Subject: Microscope with camera and screen for schools

Hello,

We supply schools and small routine laboratories. Teachers ask for a trinocular microscope with its own camera and monitor, so that one pupil can use the eyepieces while the group sees the same specimen on the screen. We expect to sell 2,000 a year. It should cost us no more than 450 euros to make, monitor included.

It must cover 40x to 1000x. The picture should be at least 180 mm wide. A working place is 350 mm wide, including anything that moves, and the cupboard shelves are 700 mm apart. Pupils carry it, so keep it under 7 kg. It must stay upright on a 10 degree slope.

Slides are 76 x 26 x 1 mm. The user must be able to search a whole 24 x 50 mm cover glass without reclamping, and lower the slide at least 15 mm from focus to change it. Fine focus should read to 5 micrometres or better, and focus must hold with 5 N resting on the stage. A specimen centred at one power must still be in the eyepieces' view at the next.

Beginners focus too far, and that must not crack a slide. They also force knobs against their stops: allow 1.2 Nm on the focus knobs and 0.4 Nm on the stage knobs. Eye spacing must adjust from 58 to 70 mm.

Our customers own spares, so please keep to RMS objectives (20.32 mm x 36 TPI, 45 mm parfocal), 23.2 mm eyepieces and C-mount cameras (25.4 mm x 32 TPI, 17.526 mm to the sensor). The lamp runs all day in rooms up to 35 °C, from 220 V, 50 Hz, on an ordinary C13 cord, and must dim fully.

Regards,
Purchasing

# The design

**What a classroom asks of it**

Three cases set the sizes. At 1000x a few micrometres of vertical stage movement lose the focus. A pupil may wind a focus knob hard against its end; I size for 1.5 Nm, above the 1.2 asked, and for at least 0.5 Nm on the stage knobs. And someone will press the monitor's keys while another person is looking.

**Where the screen stands, and what moves to focus**

A monitor beside the stand would be easy to read. But the slide holder and its guide sweep about 285 mm in use, and a screen with a 180 mm picture needs some 200 mm more. That breaks the 350 mm limit. So the screen stands on the third tube, with its camera directly behind it.

Focusing could move the head or the stage. The keys sit 165 mm above the top of the arm, so a 5 N press would put 0.8 Nm on a moving head's slide. The head therefore stays fixed and the stage moves.

The stage bracket runs on a bought miniature ball rail. A dovetail here would need hand fitting, and its drag would oppose the stage's own weight, which keeps the rack on one tooth flank. Two dowels 75 mm apart square the rail, and a milled cheek squares the bracket on its runner.

**From 28 mm a turn to 0.2 mm**

An 18-tooth, module 0.5 pinion lifts the rack π x 0.5 x 18 = 28.3 mm a turn. The fine knob shares its axis, so its compound gears must return to that axis, which takes an even number of meshes. Two meshes of 15:52 give 2.35 mm a turn, or 24 micrometres on a 100-part scale: too coarse. Four give 28.3 x (15/52)⁴ = 0.196 mm, or 2 micrometres a mark. Three compound gears inside the right coarse knob do this, driven by a 2.97 mm shaft through the hollow pinion.

A brake holds that knob during fine focusing. Two nested wave washers press with 80 N on faces at mean radii of 13.3 and 10.5 mm. At a friction of 0.15 that is 0.29 Nm, or 64 N at the rack. The moving parts weigh roughly 20 N, and the brief adds 5 N.

**Objectives that return, and yield**

Four objectives sit in a turret tilted 20 degrees. Its nosepiece is centred by 36 balls, and a greased 7.97 mm stud in an 8 mm bore stops it from tipping. A pair of precision V races would remove the play but cost more. The plain fit allows 0.015 mm at 47.5 mm from the swivel's centre, so about 0.03 mm at the specimen, 97 mm away. The 100x field is 0.16 mm across. A spring blade drops into one of four notches and shifts under its screws for centring.

The 40x and 100x lenses sit in sprung cells that retreat 2 mm. Their tips stand 0.7 and 0.4 mm from the focal plane. With the upper limit set 1 mm past focus, a bare slide pushes them back 0.3 and 0.6 mm, and a 0.17 mm cover glass that much more. Each cell is lapped into its own barrel with 0.01 mm of play.

**Searching the slide**

The stage travels 75 x 45 mm on 60 degree dovetails, driven by two coaxial knobs through racks. Ball guides would run too freely and need a brake. Sprung bronze pads take up the dovetails' play and supply the drag.

**Light for the eyes and the camera together**

A 3 W LED, run at up to 0.27 A x 9.6 V = 2.6 W, is screwed into a well in the aluminium foot, which carries off its heat. A 20 W halogen lamp would put nearly eight times that heat into a closed foot.

In the head, a rod slides one of two prisms into the beam. Pushed in, all the light goes to the eyes. Pulled out 14 mm, a half-silvered prism also feeds the camera. Sliding eyetubes would change the path length with eye spacing and need refocusing, so each eye's housing swings about the incoming beam instead. The spacing is 75 mm x the cosine of the fold: 75 mm when flat, 55 mm at 43 degrees.

**What 2,000 a year and 450 euros allow**

- **Die-cast aluminium:** foot, arm, head and eye housings. Milling these shells from solid would waste most of the metal. They need draft, even walls and stock on the seats. Cast iron would steady the foot, but its roughly 180 cm³ would weigh 0.8 kg more.
- **Extruded or drawn aluminium, sawn and milled:** stage plates, bracket and slides. Each starts as a bar of one section, so no mould is needed.
- **Turned brass, steel and aluminium:** barrels, tubes, shafts and turret. Mating diameters are cut in one chucking where possible. Gears and racks need room for the cutter to run out.
- **Moulded ABS:** tray, knobs and monitor shells, with draft and even walls. The tray is flame-retardant because it closes the mains compartment.
- **Laser-cut sheet:** slide holder, lids, rear cover and the monitor's 1.5 mm steel backbone.
- **Bought:** ball rail, LED, 12 V driver, C14 inlet, iris, glass, panel, camera boards, bushes and screws.

**Order of assembly**

The turret goes together first, with the arm lowered onto the nosepiece so that the balls cannot fall out. Next come the rail, the focus drive (built on the bench), the bracket, the condenser slide, the stage and its drive, then the condenser and slide holder. The foot is bolted on with the lamp fitted, wired and closed by the tray. Objectives, head and eyepieces follow, and the monitor is clamped on last.

**Against the brief**

- **Magnification:** met; 4x to 100x objectives with 10x eyepieces give 40x to 1000x.
- **Shared view:** met, with the rod pulled out.
- **Picture:** met, 217 mm wide for the 180 asked.
- **Working width:** met, about 285 of 350 mm over both ends of travel.
- **Height:** met, 615 mm between shelves 700 mm apart.
- **Mass:** estimated at 5.9 kg; to be weighed.
- **Slope:** estimated to tip at 18 degrees; to be tested.
- **Cover glass:** met, ±37.5 and ±22.5 mm about the axis, where ±25 and ±12 are needed.
- **Lowering the slide:** met, 20 mm from focus against 15.
- **Fine focus:** fine enough at 2 micrometres a mark, but the coarse knob still needs an index line to read the marks against.
- **Holding focus under 5 N:** 64 N at the rack against 25 N, but it rests on friction; to be tested. The stage's sag under 5 N still has to be worked out.
- **Specimen stays in view:** to be tested. The stud's play uses 0.03 of the 0.08 mm half-field at 100x either way, so up to 0.06 mm between two powers. The ports' own errors and the cell's play must fit in the rest, or the stud needs a closer fit.
- **Overfocusing:** the cells have travel to spare while the limit ring is set as above, but a pupil can loosen its lever; it needs a screw that takes a key. The cell springs' turns, and so their force, are yet to be fixed; to be tested on glass.
- **Forced knobs:** to be tested. At 1.5 Nm the pinion's teeth see 333 N / (7 x 0.5 x 0.31) = about 310 MPa, which leaves little in hand, so its steel needs a stated yield strength above that. One M3 screw on a flat drives the shaft from the left knob, and the right knob drives it through the fine gears, whose last pinion sees about the same stress. At 0.5 Nm the X knob's pinion sees 100 N / (2.8 x 0.5 x 0.32) = about 220 MPa.
- **Eye spacing:** met, 55 to 75 mm for 58 to 70.
- **Spares:** met at all three standard interfaces, for objectives made for a 160 mm tube and with a shoulder up to 24 mm across, which is the width of the turret's seats.
- **Lamp:** 220 V through a C14 inlet. The dimmer's control circuit is still to be designed. Full dimming, all-day heat, earthing and insulation are to be tested.
- **Cost:** not costed; parts, hand work and the monitor's supply must be priced against the 450 euros. The castings, extruded sections, bought rail and plain turret stud serve it.

I accept some weak spots. The 15 mm prisms limit the eyepieces' field to 16 mm. The condenser has no centring screws, and only the X scale has a vernier. The turret's balls run on brass, and the four M4 threads in the stage have only 0.8 to 0.9 mm of wall. Only glue holds the dimmer wheel on its shaft. The monitor needs its own 12 V plug-in supply, and so a second mains socket. Lapping the cells and burnishing the focus bushes are hand work. The optics are worked out to first order only, so image quality needs a trial build.

design.py (build123d, millimetres) builds the pieces and their assembly, and ends with product, the parts list, where each made piece names the folder of its shop programs. Its other words: bodies: what moves as one, the first standing still; joins: how the copies of a body hold; joints: a tree, each at 0 in the pose drawn; stops: copies that meet at the end of a range; couples: gears, screws, belts and cables; followers: pushed along until they touch; springs: their two ends; cables: drawn only; order: each copy with the way it comes from, and how far; show: about six seconds of the product at work; bends: pressed aside as the other moves; carries: the load of its use; yearly: how many are made in a year; spec: the ratings, loads, sizes and flows of such a product; aside: pushed off its place meanwhile. Part 1 of 4:

FILE: design.py
"""Trinocular microscope with a camera monitor. The optical axis is x = y = 0."""
import functools
from math import acos, atan2, cos, degrees, dist, pi, radians, sin, sqrt, tan

from build123d import *


UP, DOWN, RIGHT, LEFT, BACK, FRONT = (0, 0, 1), (0, 0, -1), (1, 0, 0), (-1, 0, 0), (0, 1, 0), (0, -1, 0)
CUT, ON_FLOOR = Mode.SUBTRACT, (Align.CENTER, Align.CENTER, Align.MIN)
PLAY, SLIP, TIGHT, KNOB_TIGHT = 0.04, 0.07, 0.03, 0.05  # running fit, sliding fit of two turned faces, press fit, a knob on a knurl
MESH, STAGE_MESH = 0.1, 0.03  # a rack off its pinion: one that weight holds to a flank, and one that is set at assembly
FLANK, LAND = tan(radians(30)), 0.5  # of a 60 degree dovetail

# Foot
FOOT_H, RUBBER_H, FOOT_SEAT, SEAM_Z, DECK_Z, WALL, REAR_WALL = 10, 6, 2.2, 29, 73, 2.5, 2
BASE_W, BASE_L, BASE_Y, BASE_DRAFT, TRAY_DRAFT = 178, 255, 52.5, 2, 7
ROOF = [(90, 53.5), (35, 67), (31, DECK_Z)]
FEET = [(x, y) for x in (-76, 76) for y in (-62, 167)]
WELL, WELL_Z, GROMMET, LED_SCREWS, COLLECTOR_SCREWS = (3.5, 0), 62, (15.5, 0), [(0, -8), (0, 8)], [(0, -24), (0, 24)]
INLET, SWITCH, DRIVER, DRIVER_Z, EARTH = (0, 48.5), (45, 44), (-45, 70), 23, (45, 145, 48)
INLET_T, INLET_SCREWS = 3, [(-20, 0), (20, 0)]
DIMMER, DIMMER_Z, DIMMER_BOARD = (75, -35), 46, (-9, -15, 31, 41)
DIMMER_SCREWS = [(26, -10), (26, 36), (-2, 20)]
DIMMER_PADS = [(27, y) for y in (2, 7, 19, 24)]  # +12 V, 0 V, LED +, LED -
LENS_Z, DIFFUSER_T, COLLECTOR_TOP = 84, 2, 97

# Arm
ARM_W, ARM_Y, ARM_TOP, ARM_WALL, BOSS_X, STOCK = 44, 103, 289, 3, 29, 0.8
SPINE, SPINE_R, COVER_SPAN, COVER_SCREWS = (-235, 90), 400, (-2, 29), (13, 22)
FRONT_TOP, PAD_END, PAD_T = 198, 45, 5.5
ARM_BOLTS = [(x, y) for x in (-11, 11) for y in (117, 153)]
NOSE_D, NOSE_Z, SEAT_D, SEAT_Z, CLAMP_Z, CLAMP_R = 66, 281, 46, 283, 285.5, 20.7

# Focus; lengths along the knobs' axis count from the middle of the arm
FOCUS_Y, FOCUS_Z, FOCUS_DOWN, FOCUS_SHARP, FOCUS_UP = 118, 119, 16, 4, 5  # a slide of 1 mm is sharp at FOCUS_SHARP
RACK_M, PINION_Z, GEAR_M, SMALL_Z, LARGE_Z = 0.5, 18, 0.4, 15, 52
PLANET_R, SMALL_W, LARGE_W, WHEEL_W, PINION_FACE = GEAR_M * (SMALL_Z + LARGE_Z) / 2, 4.2, 2.8, 4, 4.5
SLEEVE_D, SLEEVE_FLAT, SHAFT_D, SHAFT_FLAT, HUB_D, SPIGOT_D = 16, 3, 10, 4.5, 9, 4.8
FINE_D, FINE_END, FINE_FLAT, FINE_SCREW, BEARING_D, BEARING_L = 3, 86, 1, 13.5, 6, 4
BEARING_OVER = 0.02  # ISO 2795 sintered bushes are sold this much over inside and out (E7/r7); a 6 H7 seat closes the bore to 3 H7
FINE_PLAY = 0.03  # close, ground and reamed: these seats set the fine gears' centres
FINE_SHAFT_D, PLANET_BORE = FINE_D - FINE_PLAY, FINE_D + FINE_PLAY
PLATE_X, PLATE_T, KNOB_END, KNOB_SCREW_R, HUB_TURN = 42.5, 5.5, 70, 20, 120
TENSION_WAVE, BRAKE_T, KEYWAY_W, KEYWAY_R = (20.3, 28, 0.3, 0.9), 1, 4, 8.3  # wave washers: bore, diameter, sheet, height
TENSION_X = PLATE_X - BRAKE_T - sum(TENSION_WAVE[2:])
COARSE_D, COARSE_GRIP, FINE_KNOB_D, TICK_H = 58, 8.5, 24, 2.5
GEAR_X = [48.2, 52.4, 55.4, 59.5]  # inner planet, idler, outer planet, fine pinion
RAIL_X, RAIL_Z, RAIL_L, RAIL_H, RAIL_SEAT, RAIL_SCREWS = 4.5, 129, 95, 13, 3.5, (-37.5, -12.5, 12.5, 37.5)  # miniature ball rail, size 12
RAIL_W, RAIL_PIN_D, RAIL_PIN_L, RAIL_PIN_OUT = 12, 3, 8, 2.5  # two dowels square the rail, and the runner passes over them
RUNNER_Z, RUNNER_W, RUNNER_SCREWS = 122, 27, [(x, y) for x in (-10, 10) for y in (-10, 10)]
RACK_X, RACK_H, FOCUS_RACK, FOCUS_RACK_SCREWS, WINDOW, WINDOW_R = -13, 13, (-10, 22), (-5.5, 17), (9, 92, 147.5), 2.6
LIMIT_X, LIMIT_T, LIMIT_R, LIMIT_OFF, PIN_D, PIN_Y = 30, 12, 25.5, 4, 4, 95.5
PIN_Z = FOCUS_Z - FOCUS_UP - sqrt((LIMIT_R + PIN_D / 2) ** 2 - (FOCUS_Y - LIMIT_OFF - PIN_Y) ** 2)

# Stage bracket and condenser
BRACKET_W, BRACKET_Y, BRACKET_Z, BRACKET_TOP, VOID = 45, 46, DECK_Z + FOCUS_DOWN, 178, (37, 61, 81, 1)
SLIDE_W, SLIDE_T, SLIDE_Z, GIB_T, GIB_TOP, GIB_X, GIB_SCREWS = 22, 5, 104, 6, 148, 18, (99, 143)
LIFT_Y, LIFT_Z, LIFT_TEETH, LIFT_UP, LIFT_KNOB_X = 53.5, 122, 14, 0.5, 35
LIFT_END, LIFT_FACE, LIFT_RACK, LIFT_HEAD, LIFT_WAVE, LIFT_WASHER = -46, 3.5, 28, (11, 2.5), (8.2, 14, 0.15, 0.6), (6.4, 12, 1.6)
LIFT_SHOULDER = BRACKET_W / 2 + LIFT_WAVE[3]
CARRIER_Z, CARRIER_T, CARRIER_D, CONDENSER_D, CARRIER_SCREWS = 162, 10, 58, 38, (-4.5, 4.5)
IRIS_Z, IRIS_D, IRIS_T, FILTER_X, FILTER_T, LUG_Y = 153, 46, 6, -19.5, 2.8, -25

# Stage
STAGE_W, STAGE_Y, STAGE_Z, STAGE_TOP, STAGE_R, LIGHT_W = 140, (-62, 71.5), 184, 200, 6, 26
BED_W, BED_Y, BED_Z, BED_TOP, BED_FOOT, BED_HOLE = 91, (-39, 94), 183.5, 189.5, 70, 42
BED_SCREWS = [(x, y) for x in (-18, 18) for y in (53, 85.5)]
TRAVEL_X, TRAVEL_Y, DRIVE, X_TEETH, Y_TEETH = 75, 45, (63, 36), 20, 32
CROSS_X, CROSS_Y, CROSS_W, CROSS_Z, HOLDER_Z = (-45, 111), 47, 20, 195, 200.2
RACK_T, X_RACK_SCREWS, X_RACK_Y, Y_RACK_X, Y_RACK_SCREWS = 3, (45, 100), 44.5, 38.5, (16, 36, 56)
Y_STOPS, INDEX_X = [(-31, -15), (31, -15)], 59
STOP_W, X_STOP_DEEP, Y_STOP_DEEP = 3.6, 2, 5  # slots whose ends meet M3 screws
X_PADS, X_PAD_Z, Y_PADS, Y_PAD_Z, PAD_ROOM = (0, 60), 197.2, (-12, 56), 186.9, 0.15
PAD_D, PAD_L, PAD_SPRING_D, PAD_SPRING_L, PAD_WIRE = 3.2, 4, 3.1, 7, 0.5
BLOCK_X, BLOCK_L, BLOCK_Z, BLOCK_SCREWS, POST_L, RECESS_D = (45, 83), 46, 172, (-17, 17), 8, 18
Y_KNOB_Z, Y_KNOB_TOP, X_KNOB_Z, X_KNOB_TOP, DRIVE_SLEEVE_D = 124, 145, 107, 123, 13
Y_SHAFT_D, Y_SEAT_D, X_SHAFT_D, KNOB_FLOOR = 10, 9, 6, 3
HOLDER_T, HOLDER_SCREWS, PIVOT, GLASS = 1, [(-33.5, 45), (33.5, 45)], (-71, 30), (76, 26)  # ISO 8037 slide
COIL_R, WIRE, COIL_PITCH, COIL_TURN, LEG = 6.4, 1, 1.1, -110, 10
POST_D, POST_H, RIVET_D, RIVET_HEAD = 3, 5, 2, 3  # the stop pin
FINGER_BENDS, FINGER_OPEN = [(LEFT, 12.5, 25), (FRONT, 24.5, 9.5), (FRONT, 18.5, -9.5)], 20

# Turret; depths count down from the apex in which the objectives' axes meet
APEX_Z, TILT, SHOULDER, RMS_D, RMS_PITCH = 313, 20, 63, 20.32, 0.706  # RMS objective thread
DISC_TOP, RACE_D, RACE_R, BALL_D, BALLS, RING_D, RING_FLUTES = 41.5, 49.5, 36.5, 3, 36, 83, 64
STUD_SEAT, TURRET_WAVE, DISC_SCREWS = 59, (8.2, 14, 0.15, 0.6), [(-14.5, 17), (14.5, 17)]
RIM_TOP, NOTCH_R, NOTCHES, NOTCH_DEEP, NOTCH_ANGLE = DISC_TOP + 0.5, 39.5, (45, 135, 225, 315), 1, 120
BLADE_T, BLADE_R, BLADE_SCREWS, BLADE_BENDS = 0.5, 2, [(-18, 15), (-23.5, 20.5)], [(RIGHT, 0.6, 90), (RIGHT, -3, -50), (RIGHT, -12.7, 5)]
STUD_D, STUD_PLAY = 8, 0.03  # the balls centre the nosepiece, and the chromed stud, greased in its reamed bore, keeps it from tipping
STUD_END = STUD_SEAT + sum(TURRET_WAVE[2:])
BARREL_D, BAND_D, BAND_BORE, BAND_Z, BAND_H, PORT_D = 22, 24, 21.6, -24, 7, 24
CELL_Z, CELL_TRAVEL, CELL_SPRING_D, CELL_WIRE, DOUBLET_Z, CENTRING = -22, 2, 14, 0.9, -36, (0, 120, 240)
CELL_BORE, CELL_SEAT, CELL_PLAY = 15, -35.5, 0.01  # this fit alone centres a sprung cell: both faces are ground, lapped as a pair and oiled
CELL_D = CELL_BORE - CELL_PLAY
DRY_TIP, OIL_TIP = -44.3, -44.6

# Head; the eyetubes lean 30 degrees
HEAD_Z, HEAD_TOP, BEAM_Z, INCLINE, FACE_T = 292.5, 340, 308, 30, 28.5
HEAD_SCREW_R, HEAD_SCREWS, CHIN_Y, CHIN_D = 27.5, (90, 195, 345), -9, 54
ROD_Y, ROD_Z, ROD_X, ROD_TRAVEL = 11.5, 304.5, (-30, 80), 14
ROD_SCREW_BORE = (3.2, 5, 3)  # relieved, so that only the end at the rod is tapped
APERTURE, DETENT_Y, DETENT_SLOT, DIMPLE = 13, 16, (4.2, 2.15), 1.1
RELIEF_Y, RELIEF_DEEP, RIB_Y, RIB_T, RIB_H = (-18.5, 5.6), 0.5, (-14, 0), ROD_TRAVEL - APERTURE, 5  # under and between the prisms
PRISM_FOOT = BEAM_Z + APERTURE / 2 * tan(radians(INCLINE))
EYE_R, LOBE_R, KNUCKLE_R, FOLD, HOUSING_H, KNUCKLE_H, LID_T, FLOOR = 37.5, 21, 19, 20, 53, 25, 4, 3
BUSH_T, BUSH_D, BUSH_SCREW_R, PLUG_D, PLUG_L, HINGE_WAVE = 4, 17, 15.4, 26, 1.5, (17.2, 24, 0.25, 0.9)
PRISM_Z, PRISM_W, PRISM_SLOT, NUT_D, NUT_T, SEAT_STOCK, FACED_D, POCKET_FLOOR_D = 8, 15, 15.1, 16, 3.3, 0.5, 38.6, 24.8
NUT_Z, TUBE_IN = BUSH_T + FLOOR + sum(HINGE_WAVE[2:]), LID_T - 0.2
LID_SCREWS, EYETUBE_H, DIOPTRE_H, DIOPTRE_IN = [(22.5, -16.5), (22.5, 16.5)], 28, 17, 3
EYEPIECE_D, EYEPIECE_H, EYEPIECE_IN = 23.2, 35, 22  # standard eyepiece bore

# Camera and monitor
TUBE_NECK, TUBE_STEP, ADAPTER_Z, TUBE_TOP, CAMERA_Z, CAMERA_TOP, CAMERA_W = 376, 390.5, 401, 419, 428, 470, 40
C_D, C_PITCH, C_DEEP, C_FLANGE = 25.4, 0.794, 7, 17.526  # C-mount
POCKET_D, CAMERA_CAP_D, SENSOR_SCREWS = 26, 27, [(-10, 0), (10, 0)]
THROAT_D, SHELF_T = 24.6, 4  # the C-mount's core hole runs on to the sensor board's shelf, which is tapped through from that side
MONITOR_W, MONITOR_H, MONITOR_Z, SHELL_T, MONITOR_T, SKIN = 246, 168, 531, 13, 20, 2
SCREEN, SCREEN_Y, PANEL = (217, 136), 2, (229, 149, 3)
TAPE_T, TAPE_R, TAPE_WINDOW = 0.5, 1, (SCREEN[0] + 2, SCREEN[1] + 2)
PANEL_Y, PANEL_Z = SCREEN_Y + 1, MONITOR_T - SKIN - TAPE_T - PANEL[2]
KEYS, KEY = [(20 * k - 2, -77) for k in range(6)], (14, 6.5)
KEY_BOARD, KEY_BOARD_Z, KEY_SCREWS = (-14, -81.5, 110, -63), 9.5, [(-5, -67), (48, -67), (105, -67)]
KEY_PADS = [(11, -66), (3, -66), (-12, -72)]  # +3.3 V, key, 0 V
MAIN_BOARD, MAIN_Z, MAIN_SCREWS = (-112, -81, -22, -21), 6.5, [(x, y) for x in (-107, -27) for y in (-62, -26)]
JACK, JACK_D, PORTS = (-103, 7.5), 8, [(-81, 15, 5.6), (-54, 13.1, 5.7)]  # 12 V; HDMI A and USB A receptacles
REMOTE_EYE, PILOT = (-68, -73), (-37, -77)
SHELL_SCREWS = [(x, y) for x in (-118.5, 118.5) for y in (-55, 65)]
MOUNT_SCREWS, RIBBON_Y = [(x, y) for x in (-12, 12) for y in (-76, -66)], -76
BACKBONE_T, BACKBONE_W, BACKBONE_Y, BACKBONE_SCREWS = 1.5, 48, (-81.5, 70), [(0, -10), (0, 60)]  # flat
BACKBONE_BENDS = [(side, 18.6, 90) for side in (LEFT, RIGHT)]

KNOB_BORE, BED_BORE, BLOCK_BORE, BUSH_BORE = (6, 2.6, 3.2), (8, 5, 4.5), (6, 4.5, 3.4), (5.2, 2.2, 2.7)  # counterbores
RACK_BORE, LID_BORE = (6.4, 2.5, 3.8), (5, 1.8, 2.9)  # wide: they set the X rack's mesh, and bring the two eyes' images together
SCREWS = {"Foot screw": "ISO7045 M3x30", "Arm bolt": "ISO4762 M5x8", "Collector screw": "ISO7045 M3x8", "LED screw": "ISO7045 M2x5",
          "Dimmer screw": "ISO7045 M3x6", "Driver screw": "TAPPING 3.5x13", "Earth screw": "ISO7045 M4x6", "Cover screw": "ISO7045 M3x6",
          "Rail screw": "ISO4762 M3x8", "Runner screw": "ISO4762 M3x12", "Focus rack screw": "ISO4762 M3x25", "Sleeve screw": "ISO4026 M3x6", "Knob screw": "TAPPING 2.9x9.5",
          "Gib screw": "ISO7045 M3x12", "Carrier screw": "ISO10642 M3x10", "Filter screw": "ISO7045 M3x8", "Bed screw": "ISO4762 M4x12",
          "Y rack screw": "ISO7045 M3x8", "X rack screw": "ISO7045 M3x6", "Block screw": "ISO4762 M3x12", "Disc screw": "ISO10642 M4x12",
          "Turret screw": "ISO7380 M4x8", "Finger screw": "ISO10642 M2x6", "Head plate screw": "ISO10642 M3x8", "Rod screw": "ISO4026 M3x6",
          "Bush screw": "ISO7045 M2.5x8", "Lid screw": "ISO7045 M2x8", "Sensor screw": "ISO7045 M2x5", "Mount screw": "ISO7045 M3x10",
          "Board screw": "TAPPING 2.2x6.5", "Shell screw": "TAPPING 2.2x6.5", "Hub screw": "ISO4026 M3x8", "Fine knob screw": "ISO4026 M3x10",
          "Inlet screw": "ISO10642 M3x10", "Iris screw": "ISO7045 M2x4", "X stop screw": "ISO4762 M3x20", "Y stop screw": "ISO7045 M3x16",
          "Pad screw": "ISO4026 M4x4", "Blade screw": "ISO4017 M3x6", "Backbone screw": "ISO7045 M3x8"}
LENSES = {"Collector lens": (40, 2, 10, 0, "f 48"), "Condenser lens": (30, 2, 0, 8, "f 35"), "Condenser top lens": (16, 1.5, 0, 6.5, "f 16"),
          "Objective doublet": (12.5, 4, 1.5, 0, "f 31"), "Small doublet": (8, 3, 1, 0, "f 20"), "Front lens": (3, 0.8, 1, 0, "f 3"), "Oil lens": (3, 0.8, 1.4, 0, "f 1.1"),
          "Relay lens": (15, 4, -0.5, 0, "f -110"), "Tube lens": (15, 2.5, 0, 0.5, "f 110"), "Reducing lens": (20, 2, 0, 1.8, "f 55"), "Field lens": (20, 2, 0, 2.5, "f 41"),
          "Eye lens": (15, 4, 1.5, 0, "f 25")}
# The relay lens makes the beam of a 160 mm objective parallel; the tube lens images it in the eyepieces at 1x, the reducing lens on the sensor at 0.5x


# ---------------------------------------------------------------- places

def at(point, way=UP):
    return Plane(point, z_dir=way).location


def spots(points, z, way=UP):
    return [at((x, y, z), way) for x, y in points]


def ring(radius, angles):
    return [(radius * cos(radians(a)), radius * sin(radians(a))) for a in angles]


def lifted(places, by):
    return [p * Pos(0, 0, by) for p in places]


FLIP = Rot(180, 0, 0)
FOCUS = Plane((0, FOCUS_Y, FOCUS_Z), x_dir=FRONT, z_dir=RIGHT).location
SIDES = [FOCUS, FOCUS * FLIP]
LIFT = Plane((0, LIFT_Y, LIFT_Z), x_dir=FRONT, z_dir=RIGHT).location
TURRET = Pos(0, 0, APEX_Z) * Rot(-TILT, 0, 0)
PORT = [Rot(0, 0, 90 * k) * Rot(TILT, 0, 0) * Pos(0, 0, -SHOULDER) for k in range(4)]
OBJECTIVE = [TURRET * p for p in PORT]  # 4x, 10x, 40x, 100x
VIEW = Pos(0, 0, BEAM_Z) * Rot(90 - INCLINE, 0, 0) * Pos(0, 0, FACE_T)
HOUSING = [VIEW * Pos(0, 0, BUSH_T) * Rot(0, 0, a) for a in (180 + FOLD, -FOLD)]
EYE = [p * Pos(EYE_R, 0, HOUSING_H + LID_T) for p in HOUSING]
BUSH = [VIEW * Rot(0, 0, 90), HOUSING[0] * Pos(0, 0, KNUCKLE_H) * Rot(0, 0, 180)]
BUSH_SCREWS = ring(BUSH_SCREW_R, (0, 120, 240))
KNOB_SCREWS = ring(KNOB_SCREW_R, (60, 180, 300))
MONITOR = Pos(0, -CAMERA_W / 2, MONITOR_Z) * Rot(90, 0, 0)
REAR = Pos(0, BASE_Y + BASE_L / 2, SEAM_Z) * Rot(BASE_DRAFT - 90, 0, 0) * Rot(0, 0, 180)
REAR_CUTS = [(REAR * Pos(x, z - SEAM_Z), size) for (x, z), size in ((INLET, (27.5, 32)), (SWITCH, (19.4, 22)))]
INLET_AT, SWITCH_AT = (place for place, _ in REAR_CUTS)
INLET_SPOTS = [INLET_AT * Pos(p) for p in INLET_SCREWS]
DIMMER_AT = Pos(*DIMMER, DIMMER_Z + 1.6) * Rot(0, 180, 0)
DRIVER_SCREWS = [(DRIVER[0], DRIVER[1] + d) for d in (-34.5, 34.5)]
COVER_AT = [Pos(0, *SPINE) * Rot(a - 90, 0, 0) * Pos(0, 0, SPINE_R) for a in COVER_SCREWS]
CLAMPS = [Rot(0, 0, a) * at((CLAMP_R, 0, CLAMP_Z), RIGHT) for a in (0, 145, 215)]
SLEEVE_SCREW = at((BOSS_X - 3.5, FOCUS_Y + SLEEVE_D / 2 - PLAY / 2, FOCUS_Z), BACK)
HUB_SCREW = Rot(0, 0, HUB_TURN) * at((SHAFT_FLAT, 0, PLATE_T / 2), RIGHT)
FINE_KNOBS = [s * Pos(0, 0, KNOB_END + 0.5) * Rot(0, 0, 180) for s in SIDES]
PLANETS = [FOCUS * Pos(r, 0, x) * Rot(0, 0, 180 if r else 0) for r, x in zip((PLANET_R, 0, PLANET_R), GEAR_X)]
RAIL, RUNNER = (Plane((RAIL_X, ARM_Y, z), x_dir=UP, z_dir=FRONT).location for z in (RAIL_Z, RUNNER_Z))
RAIL_SPOTS, RUNNER_SPOTS = [RAIL * Pos(x, 0) for x in RAIL_SCREWS], [RUNNER * Pos(p) for p in RUNNER_SCREWS]
RAIL_PINS = [at((RAIL_X - (RAIL_W + RAIL_PIN_D) / 2, ARM_Y, RAIL_Z + z), FRONT) for z in (RAIL_SCREWS[0], RAIL_SCREWS[-1])]
IRIS_SCREW = Rot(0, 0, 20) * at((-IRIS_D / 2, 0, IRIS_T / 2), LEFT)
PADS = [Plane(((BED_TOP - LAND - Y_PAD_Z) * FLANK - BED_W / 2, y, Y_PAD_Z), x_dir=DOWN, z_dir=LEFT).location for y in Y_PADS]
PADS += [Plane((x, CROSS_Y + CROSS_W / 2 - (X_PAD_Z - CROSS_Z - PLAY - LAND) * FLANK, X_PAD_Z), x_dir=UP, z_dir=BACK).location for x in X_PADS]
ADAPTER_SCREW = Rot(0, 0, 8) * at((0, -12.23, 410.5), FRONT)
STOP_PIN, FINGER_PIN = [(Rot(0, 0, COIL_TURN) * Pos(COIL_R + (WIRE + d) / 2, y)).position for d, y in ((POST_D, 7.5), (2, -7.5))]
FINGER = Pos(*PIVOT, HOLDER_Z + HOLDER_T)
BLADE = Rot(0, 0, NOTCHES[0]) * Pos(NOTCH_R, 0, -DISC_TOP) * Rot(0, 0, 90)
BLADE_SPOTS = [BLADE * Pos(p) for p in BLADE_SCREWS]
DETENT = Pos(0, DETENT_Y, HEAD_Z + 2)


# ---------------------------------------------------------------- features

def slope(angle, length):
    return length * tan(radians(angle))


def block(x0, x1, y0, y1, z0, z1, mode=Mode.ADD):
    with Locations(((x0 + x1) / 2, (y0 + y1) / 2, (z0 + z1) / 2)):
        Box(x1 - x0, y1 - y0, z1 - z0, mode=mode)


def cones(points, z0, z1, d0, d1, mode=Mode.ADD):
    with Locations(*[(x, y, z0) for x, y in points]):
        Cone(d0 / 2, d1 / 2, z1 - z0, align=ON_FLOOR, mode=mode) if d0 != d1 else Cylinder(d0 / 2, z1 - z0, align=ON_FLOOR, mode=mode)

def holes(places, d, depth, sink=False):
    """Holes down the -z of each place; sink: countersunk for a screw whose clearance hole is d."""
    with Locations(*lifted(places, -depth)):
        Cylinder(d / 2, depth, align=ON_FLOOR, mode=CUT)
    if sink:
        with Locations(*lifted(places, -d)):
            Cone(0, d, d, align=ON_FLOOR, mode=CUT)


def counterbores(places, size, depth):
    """size: the counterbore's diameter and depth, and the hole's diameter."""
    holes(places, *size[:2])
    holes(places, size[2], depth)


def prism(plane, points, length, taper=0):
    with BuildPart() as part:
        with BuildSketch(plane):
            Polygon(*points, align=None)
        extrude(amount=length, taper=taper)
    return part.part


def slab(plane, width, height, radius, length, taper=0):
    with BuildPart() as part:
        with BuildSketch(plane):
            RectangleRounded(width, height, radius)
        extrude(amount=length, taper=taper)
    return part.part


def slot(centre, z, travel, width, depth, angle=0):
    with BuildPart() as part:
        with BuildSketch(Plane.XY.offset(z)), Locations(centre):
            SlotCenterToCenter(travel, width, rotation=angle)
        extrude(amount=depth)
    return part.part


def stop_slot(centre, z, travel, depth, angle=0):
    """An M3 screw stops the slide at its ends."""
    return slot(centre, z, travel + 3 - STOP_W, STOP_W, depth, angle)


def mirrored(half):
    return half + [(-x, y) for x, y in half[::-1]]


def dovetail(width, wide, narrow):
    """Half the section of a dovetail tongue, from its wide face to its narrow one, with a land at the corner."""
    return [(width / 2, wide), (width / 2, wide + (LAND if narrow > wide else -LAND)), (width / 2 - (abs(narrow - wide) - LAND) * FLANK, narrow)]


def groove(width, wide, narrow):
    """The groove that this tongue runs in, with room for the anodising."""
    corner = width / 2 + LAND * FLANK + 2 * PLAY
    return [(corner, wide), (corner - abs(narrow - wide) * FLANK, narrow)]


def turned(start, outside, bore=(), edge=0.3):
    """A turned piece along z. Steps are (diameter, end) or (diameter, diameter at the end, end); square outer corners are chamfered."""
    def run(steps):
        starts = [start] + [s[-1] for s in steps]
        return [p for s, z in zip(steps, starts) for p in ((s[0] / 2, z), (s[-2] / 2, s[-1]))]
    outer = run(outside)
    corners, points = list(dict.fromkeys(outer + run(bore or [(0, outside[-1][-1])])[::-1])), []
    for a, b, c in zip(corners[-1:] + corners, corners, corners[1:] + corners):
        u, v = Vector(a) - Vector(b), Vector(c) - Vector(b)
        square = edge and b in outer and u.dot(v) == 0 and u.cross(v).Z < 0 and min(u.length, v.length) > 2.5 * edge
        points += [Vector(b) + w.normalized() * edge for w in (u, v)] if square else [b]
    with BuildPart() as part:
        with BuildSketch(Plane.XZ):
            Polygon(*points, align=None)
        revolve(axis=Axis.Z)
    return part.part


def teeth(module, count, z0, z1):
    """Involute spur teeth, 20 degrees, with a tooth on +x."""
    pitch, involute = module * count / 2, lambda a: tan(a) - a
    base, root, tip = pitch * cos(radians(20)), pitch - 1.25 * module, pitch + module
    radii = [max(base, root), pitch, tip]
    half = [degrees((pi / 2 - 0.08) / count + involute(radians(20)) - involute(acos(base / r))) for r in radii]
    edges = []
    for a in (360 * k / count for k in range(count)):
        rise, fall = ([ring(r, [a + side * h])[0] for r, h in zip(radii, half)] for side in (-1, 1))
        ends = (a + half[0], a + 360 / count - half[0])
        gap = list(dict.fromkeys([fall[0], *ring(root, ends), ring(radii[0], ends)[1]]))
        edges += [Edge.make_three_point_arc(*rise), Edge.make_line(rise[2], fall[2]), Edge.make_three_point_arc(*fall), *map(Edge.make_line, gap, gap[1:])]
    with BuildPart() as part:
        extrude(Pos(0, 0, z0) * Face(Wire(edges)), amount=z1 - z0, dir=UP)
    return part.part


def rack(start, end, depth, width):
    """A rack along x with its teeth toward +y, its pitch line on y = 0 and a gap at x = 0."""
    pitch, lean = pi * RACK_M, tan(radians(20))
    flank = [(pitch / 4 + 0.01 + y * lean, y) for y in (-1.25 * RACK_M, RACK_M)]
    gap = [(-x, y) for x, y in flank[::-1]] + flank
    gaps = [(k * pitch + x, y) for k in range(round(start / pitch) + 1, round(end / pitch)) for x, y in gap]
    return prism(Plane.XY.offset(-width / 2), [(start, -depth), (start, RACK_M), *gaps, (end, RACK_M), (end, -depth)], width)


def knob(d, length, flutes, flute_d, hub, neck=0):
    """A moulded knob, open at z = 0."""
    top = d - slope(1, 2 * length)
    with BuildPart() as part:
        Cone(d / 2, top / 2, length, align=ON_FLOOR)
        fillet(part.edges().sort_by(Axis.Z)[-1], 1.2)
        if flutes:
            cones(ring(d / 2 + flute_d / 3, [360 * (k + 0.5) / flutes for k in range(flutes)]), 0, length, flute_d, flute_d + d - top, CUT)
        cones([(0, 0)], 0, length - 2, d - 4 - flute_d / 4, top - 4 - flute_d / 4, CUT)
        cones([(0, 0)], -neck, length - 2, hub, hub + slope(0.9, 2 * (length + neck)))
    return part.part


def reamed(blank, d, floor=KNOB_FLOOR):
    """A knob with its bore, which ends floor short of its face."""
    bounds = blank.bounding_box()
    with BuildPart() as part:
        add(blank)
        holes([at((0, 0, bounds.min.Z), DOWN)], d, bounds.size.Z - floor)
    return part.part


def thumbscrew(d, length, head_d, head_l, thread, tip):
    """Its tip, tip across, is at z = 0; past the thread the shank is relieved."""
    return turned(0, [(tip, d, (d - tip) / 2), (d, thread), (0.78 * d, length), (head_d, length + head_l)], edge=0.6)


def ring_nut(d, bore, thick):
    with BuildPart() as part:
        add(turned(0, [(d, thick)], [(bore, thick)]))
        holes(spots(ring((d + bore) / 4, (90, 270)), thick), 1.5, 2)  # for a pin spanner
    return part.part


def k_factor(thick, radius):
    return 0.38 if radius <= thick else 0.5


def folded(sheet, thick, radius, bends):
    """A sheet on z = 0. A bend is (way, distance, angle): what lies further that way is bent up by the angle; the outermost comes first."""
    for side, distance, angle in bends:
        allowance = radians(abs(angle)) * (radius + k_factor(thick, radius) * thick)
        start = Plane(Vector(side) * (distance - allowance / 2), x_dir=Vector(UP).cross(Vector(side)), z_dir=side)
        axis = Axis(start.origin + Vector(0, 0, thick + radius if angle > 0 else -radius), start.x_dir * (-1 if angle > 0 else 1))
        with BuildPart() as part:
            add(sheet.split(start, Keep.BOTTOM))
            revolve(part.faces().filter_by(start).sort_by(Axis(start.origin, side))[-1], axis, abs(angle))
            add(sheet.split(start.offset(allowance), Keep.TOP).translate(-allowance * start.z_dir).rotate(axis, abs(angle)))
        sheet = part.part
    return sheet


# ---------------------------------------------------------------- foot and lamp

def base_body(inset=0):
    roof, thinner = [(x - 0.3 * inset, z - inset) for x, z in ROOF], inset * (1 - REAR_WALL / WALL)
    with BuildPart() as part:
        add(prism(Plane.XZ.offset(-200), mirrored([(roof[0][0], 0), *roof]), 400))
        fillet(part.edges().filter_by(Axis.Y).filter_by(lambda e: e.center().Z > 60), 4 - inset / 2)
        add(slab(Plane((0, BASE_Y + thinner / 2, SEAM_Z)), BASE_W - 2 * inset, BASE_L - 2 * inset + thinner, 7 - inset, 50, BASE_DRAFT), mode=Mode.INTERSECT)
        fillet(part.edges().filter_by(lambda e: e.bounding_box().min.Z > 45 and (e.geom_type != GeomType.LINE or abs((e % 0).Y) < 0.9 or abs(e.center().X) > 70)), 2.8 - inset)
    return part.part


DIMMER_BOSSES = [tuple((DIMMER_AT * Pos(p)).position)[:2] for p in DIMMER_SCREWS]


def rear_windows(length):
    return [slab(Plane(place.position - (0, WALL + 1, 0), x_dir=RIGHT, z_dir=BACK), *size, 0.4, length) for place, size in REAR_CUTS]


def base_casting():
    with BuildPart() as bosses:
        cones(FEET, SEAM_Z, DECK_Z, 6.5, 8.5)
        cones(DIMMER_BOSSES, DIMMER_Z + 1.6, DECK_Z, 6, 7.2)
        cones([EARTH[:2]], EARTH[2], DECK_Z, 7, 8.2)
        cones([WELL], WELL_Z - 4, DECK_Z, 40, 41.5)
        for y in (ARM_Y - 4, ARM_Y + 32):  # ribs under the arm
            add(prism(Plane.YZ.offset(-BASE_W / 2), [(y - 0.8, WELL_Z + 1), (y + 0.8, WELL_Z + 1), (y + 1.4, DECK_Z), (y - 1.4, DECK_Z)], BASE_W))
        add(base_body(WALL / 2), mode=Mode.INTERSECT)
    with BuildPart() as part:
        add(base_body())
        add(base_body(WALL), mode=CUT)
        add(bosses.part)
        cones([WELL], WELL_Z, DECK_Z, 35, 36.5, CUT)  # the lamp's well, which is its heat sink
        cones([GROMMET], WELL_Z - 4, WELL_Z - 1.5, 11.6, 11, CUT)
        add(rear_windows(6), mode=CUT)
    return part.part


def make_base():
    with BuildPart() as part:
        add(base_casting())
        holes(spots(FEET, SEAM_Z, DOWN), 3, 8)
        holes(spots(DIMMER_BOSSES, DIMMER_Z + 1.6, DOWN), 3, 6.5)
        holes([at(EARTH, DOWN)], 4, 8)
        holes(spots(ARM_BOLTS, DECK_Z), 5.5, WALL)
        holes(spots(COLLECTOR_SCREWS, DECK_Z), 3.4, WALL)
        holes(spots(LED_SCREWS, WELL_Z), 2, 4)
        holes(spots([GROMMET], WELL_Z), 6, 4)  # the lamp's leads
        holes(INLET_SPOTS, 3.4, REAR_WALL)
    return part.part


def tray_body(inset=0):
    return slab(Plane((0, BASE_Y, SEAM_Z), z_dir=DOWN, x_dir=RIGHT), BASE_W - 2 - 2 * inset, BASE_L - 2 - 2 * inset, 7 - inset, SEAM_Z - FOOT_H - inset, TRAY_DRAFT)


def wheel_notch():
    return prism(Plane.YZ.offset(BASE_W / 2 - 8), [(DIMMER[1] + y, z) for y, z in mirrored([(18.5, 20.5), (19, SEAM_Z)])], 10)


def make_tray():
    floor = FOOT_H + WALL
    with BuildPart() as part:
        add(tray_body())
        add(tray_body(WALL), mode=CUT)
        cones(FEET, floor, SEAM_Z, 7.5, 6.8)
        cones(FEET, RUBBER_H, FOOT_H, 11.5, 12)
        cones(FEET, RUBBER_H, SEAM_Z, 3.9, 3.4, CUT)
        cones(DRIVER_SCREWS, floor, DRIVER_Z, 7.5, 7.1)
        cones(DRIVER_SCREWS, floor - 0.5, DRIVER_Z, 2.6, 2.85, CUT)
        add(wheel_notch(), mode=CUT)
        for k in range(-3, 4):  # vents under the lamp
            add(slot((7 * k, 0), FOOT_H, 36, 2.5, WALL, 90), mode=CUT)
    return part.part


def board(outline, screws, d):
    x0, y0, x1, y1 = outline
    with BuildPart() as part:
        block(x0, x1, y0, y1, 0, 1.6)
        holes(spots(screws, 1.6), d, 1.6)
    return part.part


def make_dimmer_board():
    with BuildPart() as part:
        add(board(DIMMER_BOARD, DIMMER_SCREWS, 3.2))
        holes(spots([(-0.5, -4.4), (-0.5, 4.4)], 1.6), 2, 1.6)  # the potentiometer's lugs
    return part.part


def make_dimmer_wheel():
    with BuildPart() as part:
        add(knob(40, 7, 36, 2.4, 10))
        with BuildSketch():
            Circle(3.1)
            split(bisect_by=Plane.YZ.offset(1.6), keep=Keep.BOTTOM)
        extrude(amount=7, taper=0.6, mode=CUT)
    return part.part


def make_collector():
    with BuildPart() as part:
        add(turned(DECK_Z, [(61, 77), (55, 79), (60, 83), (52, COLLECTOR_TOP)], [(36, LENS_Z - DIFFUSER_T), (40.1, COLLECTOR_TOP)], 0.6))
        holes(spots(COLLECTOR_SCREWS, DECK_Z, DOWN), 3, 7.5)
    return part.part


# ---------------------------------------------------------------- arm

def pad_z(y):
    """Height of the leaning face that carries the turret."""
    return APEX_Z - DISC_TOP / cos(radians(TILT)) - slope(TILT, y)


def spine_y(z):
    return SPINE[0] + sqrt(SPINE_R ** 2 - (z - SPINE[1]) ** 2)


def arm_room():
    """The hollow, open to the back."""
    wall, rear = ARM_Y + 6, spine_y(SPINE[1]) + 30
    with BuildPart() as part:
        add(slab(Plane((0, rear, (DECK_Z + ARM_TOP + 3) / 2), x_dir=RIGHT, z_dir=FRONT), ARM_W - 2 * ARM_WALL + 1.6, ARM_TOP - DECK_Z - 6.4, 4.3, rear, 0.7))
        add(prism(Plane.YZ.offset(-ARM_W), [(wall, DECK_Z), (rear, DECK_Z), (rear, ARM_TOP), (12, ARM_TOP), (12, pad_z(12) + 3), (wall - 14, pad_z(wall - 14) + 3), (wall, pad_z(wall) - 10)], 2 * ARM_W), mode=Mode.INTERSECT)
        add(turned(250, [(SEAT_D - 3, SEAT_Z - 4), (SEAT_D + 5, SEAT_D + 6, ARM_TOP)], edge=0), mode=CUT)
    return part.part


def arm_throat(length):
    """The cored seat of the head, and the way of the light."""
    with BuildPart() as part:
        add(turned(260, [(35, 36.6, SEAT_Z + 0.5), (SEAT_D - 2, SEAT_D - 1, ARM_TOP + STOCK), (SEAT_D - 1, SEAT_D, ARM_TOP + length)], edge=0))
        split(bisect_by=Plane(TURRET).offset(PAD_T - DISC_TOP))
        cones([(0, 0)], 260, SEAT_Z, 19, 21)
    return part.part


def arm_skin():
    """The outside as cast, parted at x = 0, with stock on the faces that are milled."""
    top, foot, front = ARM_TOP + STOCK, DECK_Z - STOCK, ARM_Y - STOCK
    with BuildPart() as nose:
        add(prism(Plane.YZ, [(-40, NOSE_Z), (40, NOSE_Z), (40, top), (-40, top)], 40, 1))
        cones([(0, 0)], NOSE_Z, top, NOSE_D, NOSE_D, Mode.INTERSECT)
    with BuildPart() as part:
        with BuildSketch(Plane.YZ) as side:
            with BuildLine():
                Polyline((spine_y(top), top), (-24, top), (-24, pad_z(-24) - STOCK), (front, pad_z(front) - STOCK), (front, foot), (spine_y(foot), foot))
                RadiusArc((spine_y(top), top), (spine_y(foot), foot), SPINE_R)
            make_face()
            fillet(side.vertices().sort_by_distance((front, pad_z(front)))[0], 25)
        extrude(amount=ARM_W / 2, taper=1)
        add(nose.part)
        with Locations(FOCUS * Pos(0, 0, ARM_W / 2)):
            Cone(14.5, 14, BOSS_X - ARM_W / 2, align=ON_FLOOR)
        mirror(about=Plane.YZ)
    return part.part


def arm_casting():
    with BuildPart() as room:
        add(arm_room())
        for p in COVER_AT:  # two ribs, with bosses for the cover
            y, z = p.position.Y, p.position.Z - 1
            add(prism(Plane.YZ.offset(-ARM_W), [(60, z - 2.5), (y + 4, z - 1), (y + 4, z + 1), (60, z + 2.5)], 2 * ARM_W), mode=CUT)
            with Locations(at((0, y + 4, z), FRONT)):
                Cone(3.4, 4.4, y - 56, align=ON_FLOOR, mode=CUT)
    with BuildPart() as part:
        add(arm_skin())
        add([room.part, arm_throat(2)], mode=CUT)
        with Locations(*lifted(SIDES, 10)):
            Cone(6.5, 7.5, BOSS_X - 9, align=ON_FLOOR, mode=CUT)
    return part.part


def make_arm():
    width, low, high = WINDOW
    with BuildPart() as part:
        add(arm_casting())
        block(-40, 40, -40, 160, ARM_TOP, ARM_TOP + 2, CUT)
        block(-40, 40, ARM_Y - 2, 180, DECK_Z - 2, DECK_Z, CUT)
        block(-40, 40, ARM_Y - 2, ARM_Y, DECK_Z - 2, FRONT_TOP, CUT)
        with Locations(TURRET):
            block(-40, 40, -40, PAD_END, -DISC_TOP - 2, -DISC_TOP, CUT)
        holes([Pos(0, 0, ARM_TOP)], SEAT_D, ARM_TOP - SEAT_Z)
        holes(lifted(SIDES, BOSS_X), SLEEVE_D, BOSS_X - 10)
        add(slab(Plane((RACK_X, ARM_Y + 6.5, (low + high) / 2), x_dir=RIGHT, z_dir=FRONT), width, high - low, WINDOW_R, 8), mode=CUT)  # the rack's window
        holes(RAIL_SPOTS, 3, 6.5)
        holes(RAIL_PINS, RAIL_PIN_D - TIGHT, 6.5)
        holes(spots(ARM_BOLTS, DECK_Z, DOWN), 5, 7)
        holes([TURRET * p for p in spots(DISC_SCREWS, -DISC_TOP, DOWN)], 4, PAD_T)
        holes(lifted(CLAMPS, 13), 4, 13)
        holes(lifted([SLEEVE_SCREW], 8), 3, 9)
        holes(lifted(COVER_AT, 0.1), 3, 7)
    return part.part


def make_arm_cover():
    with BuildPart() as part:
        with BuildSketch(Plane.XY), Locations((0, SPINE_R + 0.5)):
            Rectangle(ARM_W - 2, 1)
        revolve(axis=Axis.X, revolution_arc=COVER_SPAN[1] - COVER_SPAN[0])
        holes([Rot(a - COVER_SPAN[0] - 90, 0, 0) * Pos(0, 0, SPINE_R + 2) for a in COVER_SCREWS], 3.4, 3)
    return part.part


# ---------------------------------------------------------------- focus

FOCUS_PITCH_Y = FOCUS_Y - RACK_M * PINION_Z / 2 - MESH
LIFT_PITCH_Y = LIFT_Y - RACK_M * LIFT_TEETH / 2 - MESH
RACK_SEAT, RUNNER_SEAT = FOCUS_PITCH_Y + RACK_M - RACK_H, ARM_Y - RAIL_H
CHEEKS = [RAIL_X + RUNNER_W / 2 + 0.5, RAIL_X - RUNNER_W / 2]  # the left one is a datum: it bears on the runner's side and squares the stage
GIB_SPOTS = [at((x, BRACKET_Y, z), FRONT) for x in (-GIB_X, GIB_X) for z in GIB_SCREWS]
FOCUS_RACK_SPOTS = [at((RACK_X, VOID[2], FOCUS_Z + z), FRONT) for z in FOCUS_RACK_SCREWS]
BRACKET_SECTION = [*mirrored([(BRACKET_W / 2, RACK_SEAT), (BRACKET_W / 2, BRACKET_Y), (3.5, BRACKET_Y), (3.5, LIFT_PITCH_Y + 1)])[::-1],
                   (CHEEKS[0], RACK_SEAT), (CHEEKS[0], RUNNER_SEAT), (CHEEKS[1], RUNNER_SEAT), (CHEEKS[1], RACK_SEAT)]


def make_stage_bracket():
    width, near, far, radius = VOID
    screws = lifted(RUNNER_SPOTS, ARM_Y - far) + FOCUS_RACK_SPOTS
    with BuildPart() as part:
        add(prism(Plane.XY.offset(BRACKET_Z), BRACKET_SECTION, BRACKET_TOP - BRACKET_Z))
        add(slab(Plane((0, (near + far) / 2, 0)), width, far - near, radius, BRACKET_TOP), mode=CUT)
        holes(spots(BED_SCREWS, BRACKET_TOP), 4, 8)
        holes(GIB_SPOTS, 3, 8)
        holes(lifted(screws, far - BRACKET_Y), 6, near - BRACKET_Y)
        holes(screws, 3.4, RACK_SEAT - far)
        counterbores(lifted([LIFT], BRACKET_W / 2), (LIFT_HEAD[0] + 0.5, LIFT_HEAD[1], 8.05), BRACKET_W)
        holes([at((-BRACKET_W / 2, PIN_Y, PIN_Z), LEFT)], PIN_D - TIGHT, 9)
    return part.part


def make_focus_rack():
    depth = RACK_H - RACK_M
    with BuildPart() as part:
        add(rack(*FOCUS_RACK, depth, 7))
        holes([at((x, -depth, 0), FRONT) for x in FOCUS_RACK_SCREWS], 3, 7.5)
    return part.part


def make_sleeve():  # M18 x 1 for the tension ring
    end = PLATE_X + PLATE_T
    with BuildPart() as part:
        add(turned(0.1 - PLATE_X, [(SLEEVE_D - PLAY, BOSS_X), (18, 37), (16.4, 39), (20 - PLAY, end - 2), (22, end + 0.1)], [(SHAFT_D + 0.05, end + 0.1)]))
        block(SLEEVE_FLAT, 9, -9, 9, RACK_X - PINION_FACE - 0.5, RACK_X + PINION_FACE + 0.5, CUT)  # the rack's window
        add(Rot(0, 90, 0) * slot((10 - PLATE_X, 0), KEYWAY_R, 20, KEYWAY_W, 3), mode=CUT)
    return part.part


def make_brake_washer():  # its tab keeps the knob from dragging the tension ring round
    with BuildPart() as part:
        add(washer(20.3, 33, BRAKE_T))
        block(KEYWAY_R + 0.3, 12, 0.25 - KEYWAY_W / 2, KEYWAY_W / 2 - 0.25, 0, BRAKE_T)
    return part.part


SHAFT_ENDS = (-PLATE_X - PLATE_T, GEAR_X[0] + WHEEL_W)
BEARINGS = [at((0, 0, SHAFT_ENDS[0]), DOWN), at((0, 0, -SHAFT_ENDS[0]))]  # the right bush lies inboard of the hub that the output wheel squeezes


def make_pinion_shaft():  # knurled for the output wheel
    with BuildPart() as part:
        add(turned(SHAFT_ENDS[0], [(SHAFT_D, RACK_X - 12), (7.6, RACK_X + 12), (SHAFT_D, GEAR_X[0]), (HUB_D + TIGHT, SHAFT_ENDS[1])]))
        add(teeth(RACK_M, PINION_Z, RACK_X - PINION_FACE, RACK_X + PINION_FACE))
        Cylinder(2.25, 120, mode=CUT)
        holes(lifted(BEARINGS, sum(SHAFT_ENDS)), BEARING_D, sum(SHAFT_ENDS) + BEARING_L + 0.5)
        block(SHAFT_FLAT, 6, -6, 6, SHAFT_ENDS[0], -PLATE_X, CUT)
    return part.part

def make_fine_shaft():  # knurled for the fine pinion
    with BuildPart() as part:
        Cylinder(FINE_SHAFT_D / 2, 2 * FINE_END)
        block(FINE_FLAT, 2, -2, 2, KNOB_END + 7, FINE_END, CUT)
        block(FINE_FLAT, 2, -2, 2, -FINE_END, -KNOB_END - 7, CUT)
    return part.part


def gear(count, width, bore):
    with BuildPart() as part:
        add(teeth(GEAR_M, count, 0, width))
        holes([Pos(0, 0, width)], bore, width)
    return part.part


def make_fine_pinion():
    return gear(SMALL_Z, WHEEL_W, FINE_SHAFT_D - TIGHT)


def make_planet_pinion():  # knurled for its wheel
    with BuildPart() as part:
        add(teeth(GEAR_M, SMALL_Z, 0, SMALL_W))
        add(turned(SMALL_W, [(SPIGOT_D + TIGHT, SMALL_W + LARGE_W)], edge=0))
        Cylinder(PLANET_BORE / 2, 20, mode=CUT)
    return part.part


def make_planet_wheel():
    return gear(LARGE_Z, LARGE_W, SPIGOT_D)


def make_output_wheel():
    return gear(LARGE_Z, WHEEL_W, HUB_D)


def knob_plate(bore):
    with BuildPart() as part:
        add(turned(0, [(50, PLATE_T)], bore))
        counterbores(spots(KNOB_SCREWS, 0, DOWN), KNOB_BORE, PLATE_T)
    return part.part


def make_gear_plate():
    with BuildPart() as part:
        add(knob_plate([(20, PLATE_T - 2), (22.3, PLATE_T)]))
        holes([Pos(PLANET_R, 0, PLATE_T)], FINE_D - TIGHT, PLATE_T)
    return part.part


def make_knob_hub():
    with BuildPart() as part:
        add(knob_plate([(SHAFT_D + 0.05, PLATE_T)]))
        counterbores(lifted([HUB_SCREW], 21), (3.4, 12.5, 3), 22)
    return part.part


def coarse_knob_blank():
    shoulder, end = 20.5, KNOB_END - PLATE_X
    with BuildPart() as room:
        add(turned(0, [(50.6, 49.8, shoulder - 0.2), (49.8, 36.5, end - WALL)], edge=0))
        cones([(0, 0)], GEAR_X[3] + 4.2 - PLATE_X, end, 6.5, 6.9, CUT)
        cones([(PLANET_R, 0)], GEAR_X[2] + 7.3 - PLATE_X, end, 3.4, 3.8, CUT)  # keeps the planets on their pin
        cones(KNOB_SCREWS, PLATE_T, end, 5.6, 6.3, CUT)
    with BuildPart() as part:
        add(turned(0, [(55, 55.5, COARSE_GRIP), (COARSE_D, 57.4, shoulder), (57.4, 38, end)], edge=0))
        add(room.part, mode=CUT)
        cones(ring(30.8, range(9, 360, 18)), COARSE_GRIP, end, 6, 6.8, CUT)
        cones(KNOB_SCREWS, PLATE_T, shoulder - 2, 2.4, 2.1, CUT)
        holes([Pos(0, 0, end)], FINE_D + 0.7, 7)
    return part.part


def make_coarse_knob():
    with BuildPart() as part:
        add(coarse_knob_blank())
        holes(lifted([HUB_SCREW], 24), 2.5, 4)  # for the hub screw's key
    return part.part


def fine_knob_blank():
    with BuildPart() as part:
        add(knob(FINE_KNOB_D, 18.5, 0, 0, 7))
        add(prism(Plane((0, 0, 17), x_dir=RIGHT, z_dir=DOWN), [(0, -3.2), (10.5, -3.2), (10.5, 3.2), (0, 3.2)], 6.8, 1))  # for the set screw
        with BuildSketch(), PolarLocations(FINE_KNOB_D / 2 + 0.1, 100):  # a tick is 2 micrometres
            RegularPolygon(0.35, 4)
        extrude(amount=TICK_H, mode=CUT)
    return reamed(part.part, FINE_D, 2.5)


def make_fine_knob():
    with BuildPart() as part:
        add(fine_knob_blank())
        holes([at((FINE_KNOB_D / 2, 0, FINE_SCREW), RIGHT)], 3, FINE_KNOB_D / 2 + 5)
    return part.part


def make_tension_ring():
    end = PLATE_X - 0.9
    return turned(BOSS_X + 1, [(28, 34), (50, end)], [(18, 36.5), (20.4, TENSION_X), (34, end)], 0.6)


def make_limit_ring():  # an eccentric, flat enough to lock itself on the pin
    with BuildPart() as part:
        add(Pos(LIMIT_OFF, 0) * turned(0, [(2 * LIMIT_R, LIMIT_T)], edge=0.6))
        holes([Pos(0, 0, LIMIT_T)], SLEEVE_D, LIMIT_T)
        holes([at((0, LIMIT_R, LIMIT_T / 2), BACK)], 4, LIMIT_R)
    return part.part


def make_limit_lever():
    return thumbscrew(4, 18, 8, 5.5, 15.5, 3)


# ---------------------------------------------------------------- condenser

GIB_EDGE = [(x - GIB_X, y) for x, y in groove(SLIDE_W, 0, -GIB_T + 0.5)]
GIB_SECTION = [*GIB_EDGE, (GIB_EDGE[1][0], -GIB_T), (BRACKET_W / 2 - GIB_X, -GIB_T), (BRACKET_W / 2 - GIB_X, 0)]
GIB_MID = sum(GIB_SCREWS) / 2
SLIDE_SECTION = mirrored([(3, LIFT_PITCH_Y + RACK_M), (3, BRACKET_Y - PLAY), *dovetail(SLIDE_W, BRACKET_Y - PLAY, BRACKET_Y - SLIDE_T)])
CARRIER_SPOTS = [at((x, BRACKET_Y - SLIDE_T, CARRIER_Z + CARRIER_T / 2), BACK) for x in CARRIER_SCREWS]
CARRIER_HOLE = Rot(0, 0, -6) * at((0, -CARRIER_D / 2, CARRIER_Z + CARRIER_T / 2), FRONT)


def make_gib():
    half = GIB_TOP - GIB_MID
    with BuildPart() as part:
        add(prism(Plane.XY.offset(-half), GIB_SECTION, 2 * half))
        holes([at((0, -GIB_T, z - GIB_MID), FRONT) for z in GIB_SCREWS], 3.6, GIB_T)  # wide, to set the slide's play
    return part.part


def make_condenser_slide():
    with BuildPart() as part:
        add(prism(Plane.XY.offset(SLIDE_Z), SLIDE_SECTION, BRACKET_TOP - LIFT_UP - SLIDE_Z))
        block(-4, 4, BRACKET_Y - PLAY, LIFT_Y, SLIDE_Z, BRACKET_TOP, CUT)
        add(Pos(0, LIFT_PITCH_Y, LIFT_Z) * Rot(0, -90, 0) * rack(SLIDE_Z - LIFT_Z, LIFT_RACK, LIFT_PITCH_Y - BRACKET_Y + PLAY, 6))
        holes(lifted(CARRIER_SPOTS, SLIDE_T - PLAY), 3.4, SLIDE_T, True)
    return part.part


def make_condenser_pinion():  # knurled for its knob; a wave washer draws its head against the bracket
    head_d, head_l = LIFT_HEAD
    with BuildPart() as part:
        add(turned(LIFT_END, [(6, -LIFT_SHOULDER), (8, -11), (5.6, 11), (8, BRACKET_W / 2 - head_l), (head_d, BRACKET_W / 2)], edge=0.2))
        add(teeth(RACK_M, LIFT_TEETH, -LIFT_FACE, LIFT_FACE))
    return part.part


def make_condenser_knob():
    return reamed(knob(26, 14.5, 30, 1.5, 11.5, neck=LIFT_KNOB_X - LIFT_SHOULDER - LIFT_WASHER[2]), 6 - KNOB_TIGHT)


def make_carrier():
    with BuildPart() as part:
        with BuildSketch(Plane.XY.offset(CARRIER_Z)) as plan:
            Circle(CARRIER_D / 2)
            Rectangle(30, BRACKET_Y - SLIDE_T, align=(Align.CENTER, Align.MIN))
            fillet(plan.vertices().filter_by_position(Axis.Y, 10, 30), 6)
            Circle(CONDENSER_D / 2, mode=CUT)
        extrude(amount=CARRIER_T)
        holes(CARRIER_SPOTS, 3, 7.5)
        holes([at((-CARRIER_D / 2, 0, CARRIER_Z + CARRIER_T / 2), LEFT)], 3, 12)
        holes([CARRIER_HOLE], 2.5, 12)
    return part.part


def make_condenser_barrel():  # M34 x 0.75 for the iris
    return turned(IRIS_Z + IRIS_T, [(48, CARRIER_Z), (CONDENSER_D - PLAY, 186), (CONDENSER_D - PLAY, 24, 188.8), (24, 18, STAGE_TOP - 1)],
                  [(34, 165), (30.1, 178), (27, 186), (20, 192), (16.1, STAGE_TOP - 2), (14, STAGE_TOP - 1)])


def make_condenser_screw():
    return thumbscrew(3, 20.5, 5.5, 7.5, 12, 2.3)


def make_filter_ring():  # for 26 mm filter glasses
    with BuildPart() as part:
        with BuildSketch():
            Circle(16)
            with Locations((FILTER_X + 2, 0), (16, 0)):
                SlotCenterToCenter(4, 8)
            with Locations((0, LUG_Y + 5)):
                SlotCenterToCenter(10, 6, rotation=90)
        extrude(amount=FILTER_T)
        cones([(0, LUG_Y)], FILTER_T, FILTER_T + 1.5, -2 * LUG_Y - IRIS_D, -2 * LUG_Y - IRIS_D)  # meets the iris when the ring is centred
        holes([Pos(0, 0, FILTER_T)], 23, FILTER_T)
        holes([Pos(0, 0, FILTER_T)], 26.2, 1.6)
        holes([Pos(FILTER_X, 0, FILTER_T)], 3.2, FILTER_T)
    return part.part


# ---------------------------------------------------------------- stage; two sprung pads hold each greased dovetail on its floor and its far flank

BED_SECTION = mirrored([*dovetail(BED_W, BED_TOP, BED_Z), (BED_FOOT / 2, BED_Z), (BED_FOOT / 2, BRACKET_TOP)])
CROSS_SECTION = [(CROSS_Y + y, z) for y, z in mirrored(dovetail(CROSS_W, CROSS_Z + PLAY, HOLDER_Z))]
BED_GROOVE = [(x - PAD_ROOM / 2, z) for x, z in mirrored(groove(BED_W + PAD_ROOM, BED_TOP + PLAY, BED_Z))]
CROSS_GROOVE = [(CROSS_Y + PAD_ROOM / 2 + y, z) for y, z in mirrored(groove(CROSS_W + PAD_ROOM, CROSS_Z, HOLDER_Z))]
X_PITCH_Y, Y_PITCH_X = DRIVE[1] + RACK_M * X_TEETH / 2 + STAGE_MESH, DRIVE[0] - RACK_M * Y_TEETH / 2 - STAGE_MESH
X_RACK_Z, Y_RACK_Z = CROSS_Z + PLAY - RACK_T, BED_Z - RACK_T
X_GEAR, Y_GEAR = (X_RACK_Z - 0.2, CROSS_Z - 0.2), (Y_RACK_Z - 0.2, STAGE_Z - 0.2)
RACK_WAY = (X_PITCH_Y - 1, X_RACK_Y + 3.5, X_RACK_Z - 0.6)
X_TICKS = [(INDEX_X + k - TRAVEL_X / 2, 1.5 if k % 5 else 3) for k in range(TRAVEL_X + 1)]
Y_TICKS = [(STAGE_Y[1] + k - TRAVEL_Y / 2, 3 if k % 5 else 5) for k in range(TRAVEL_Y + 1)]
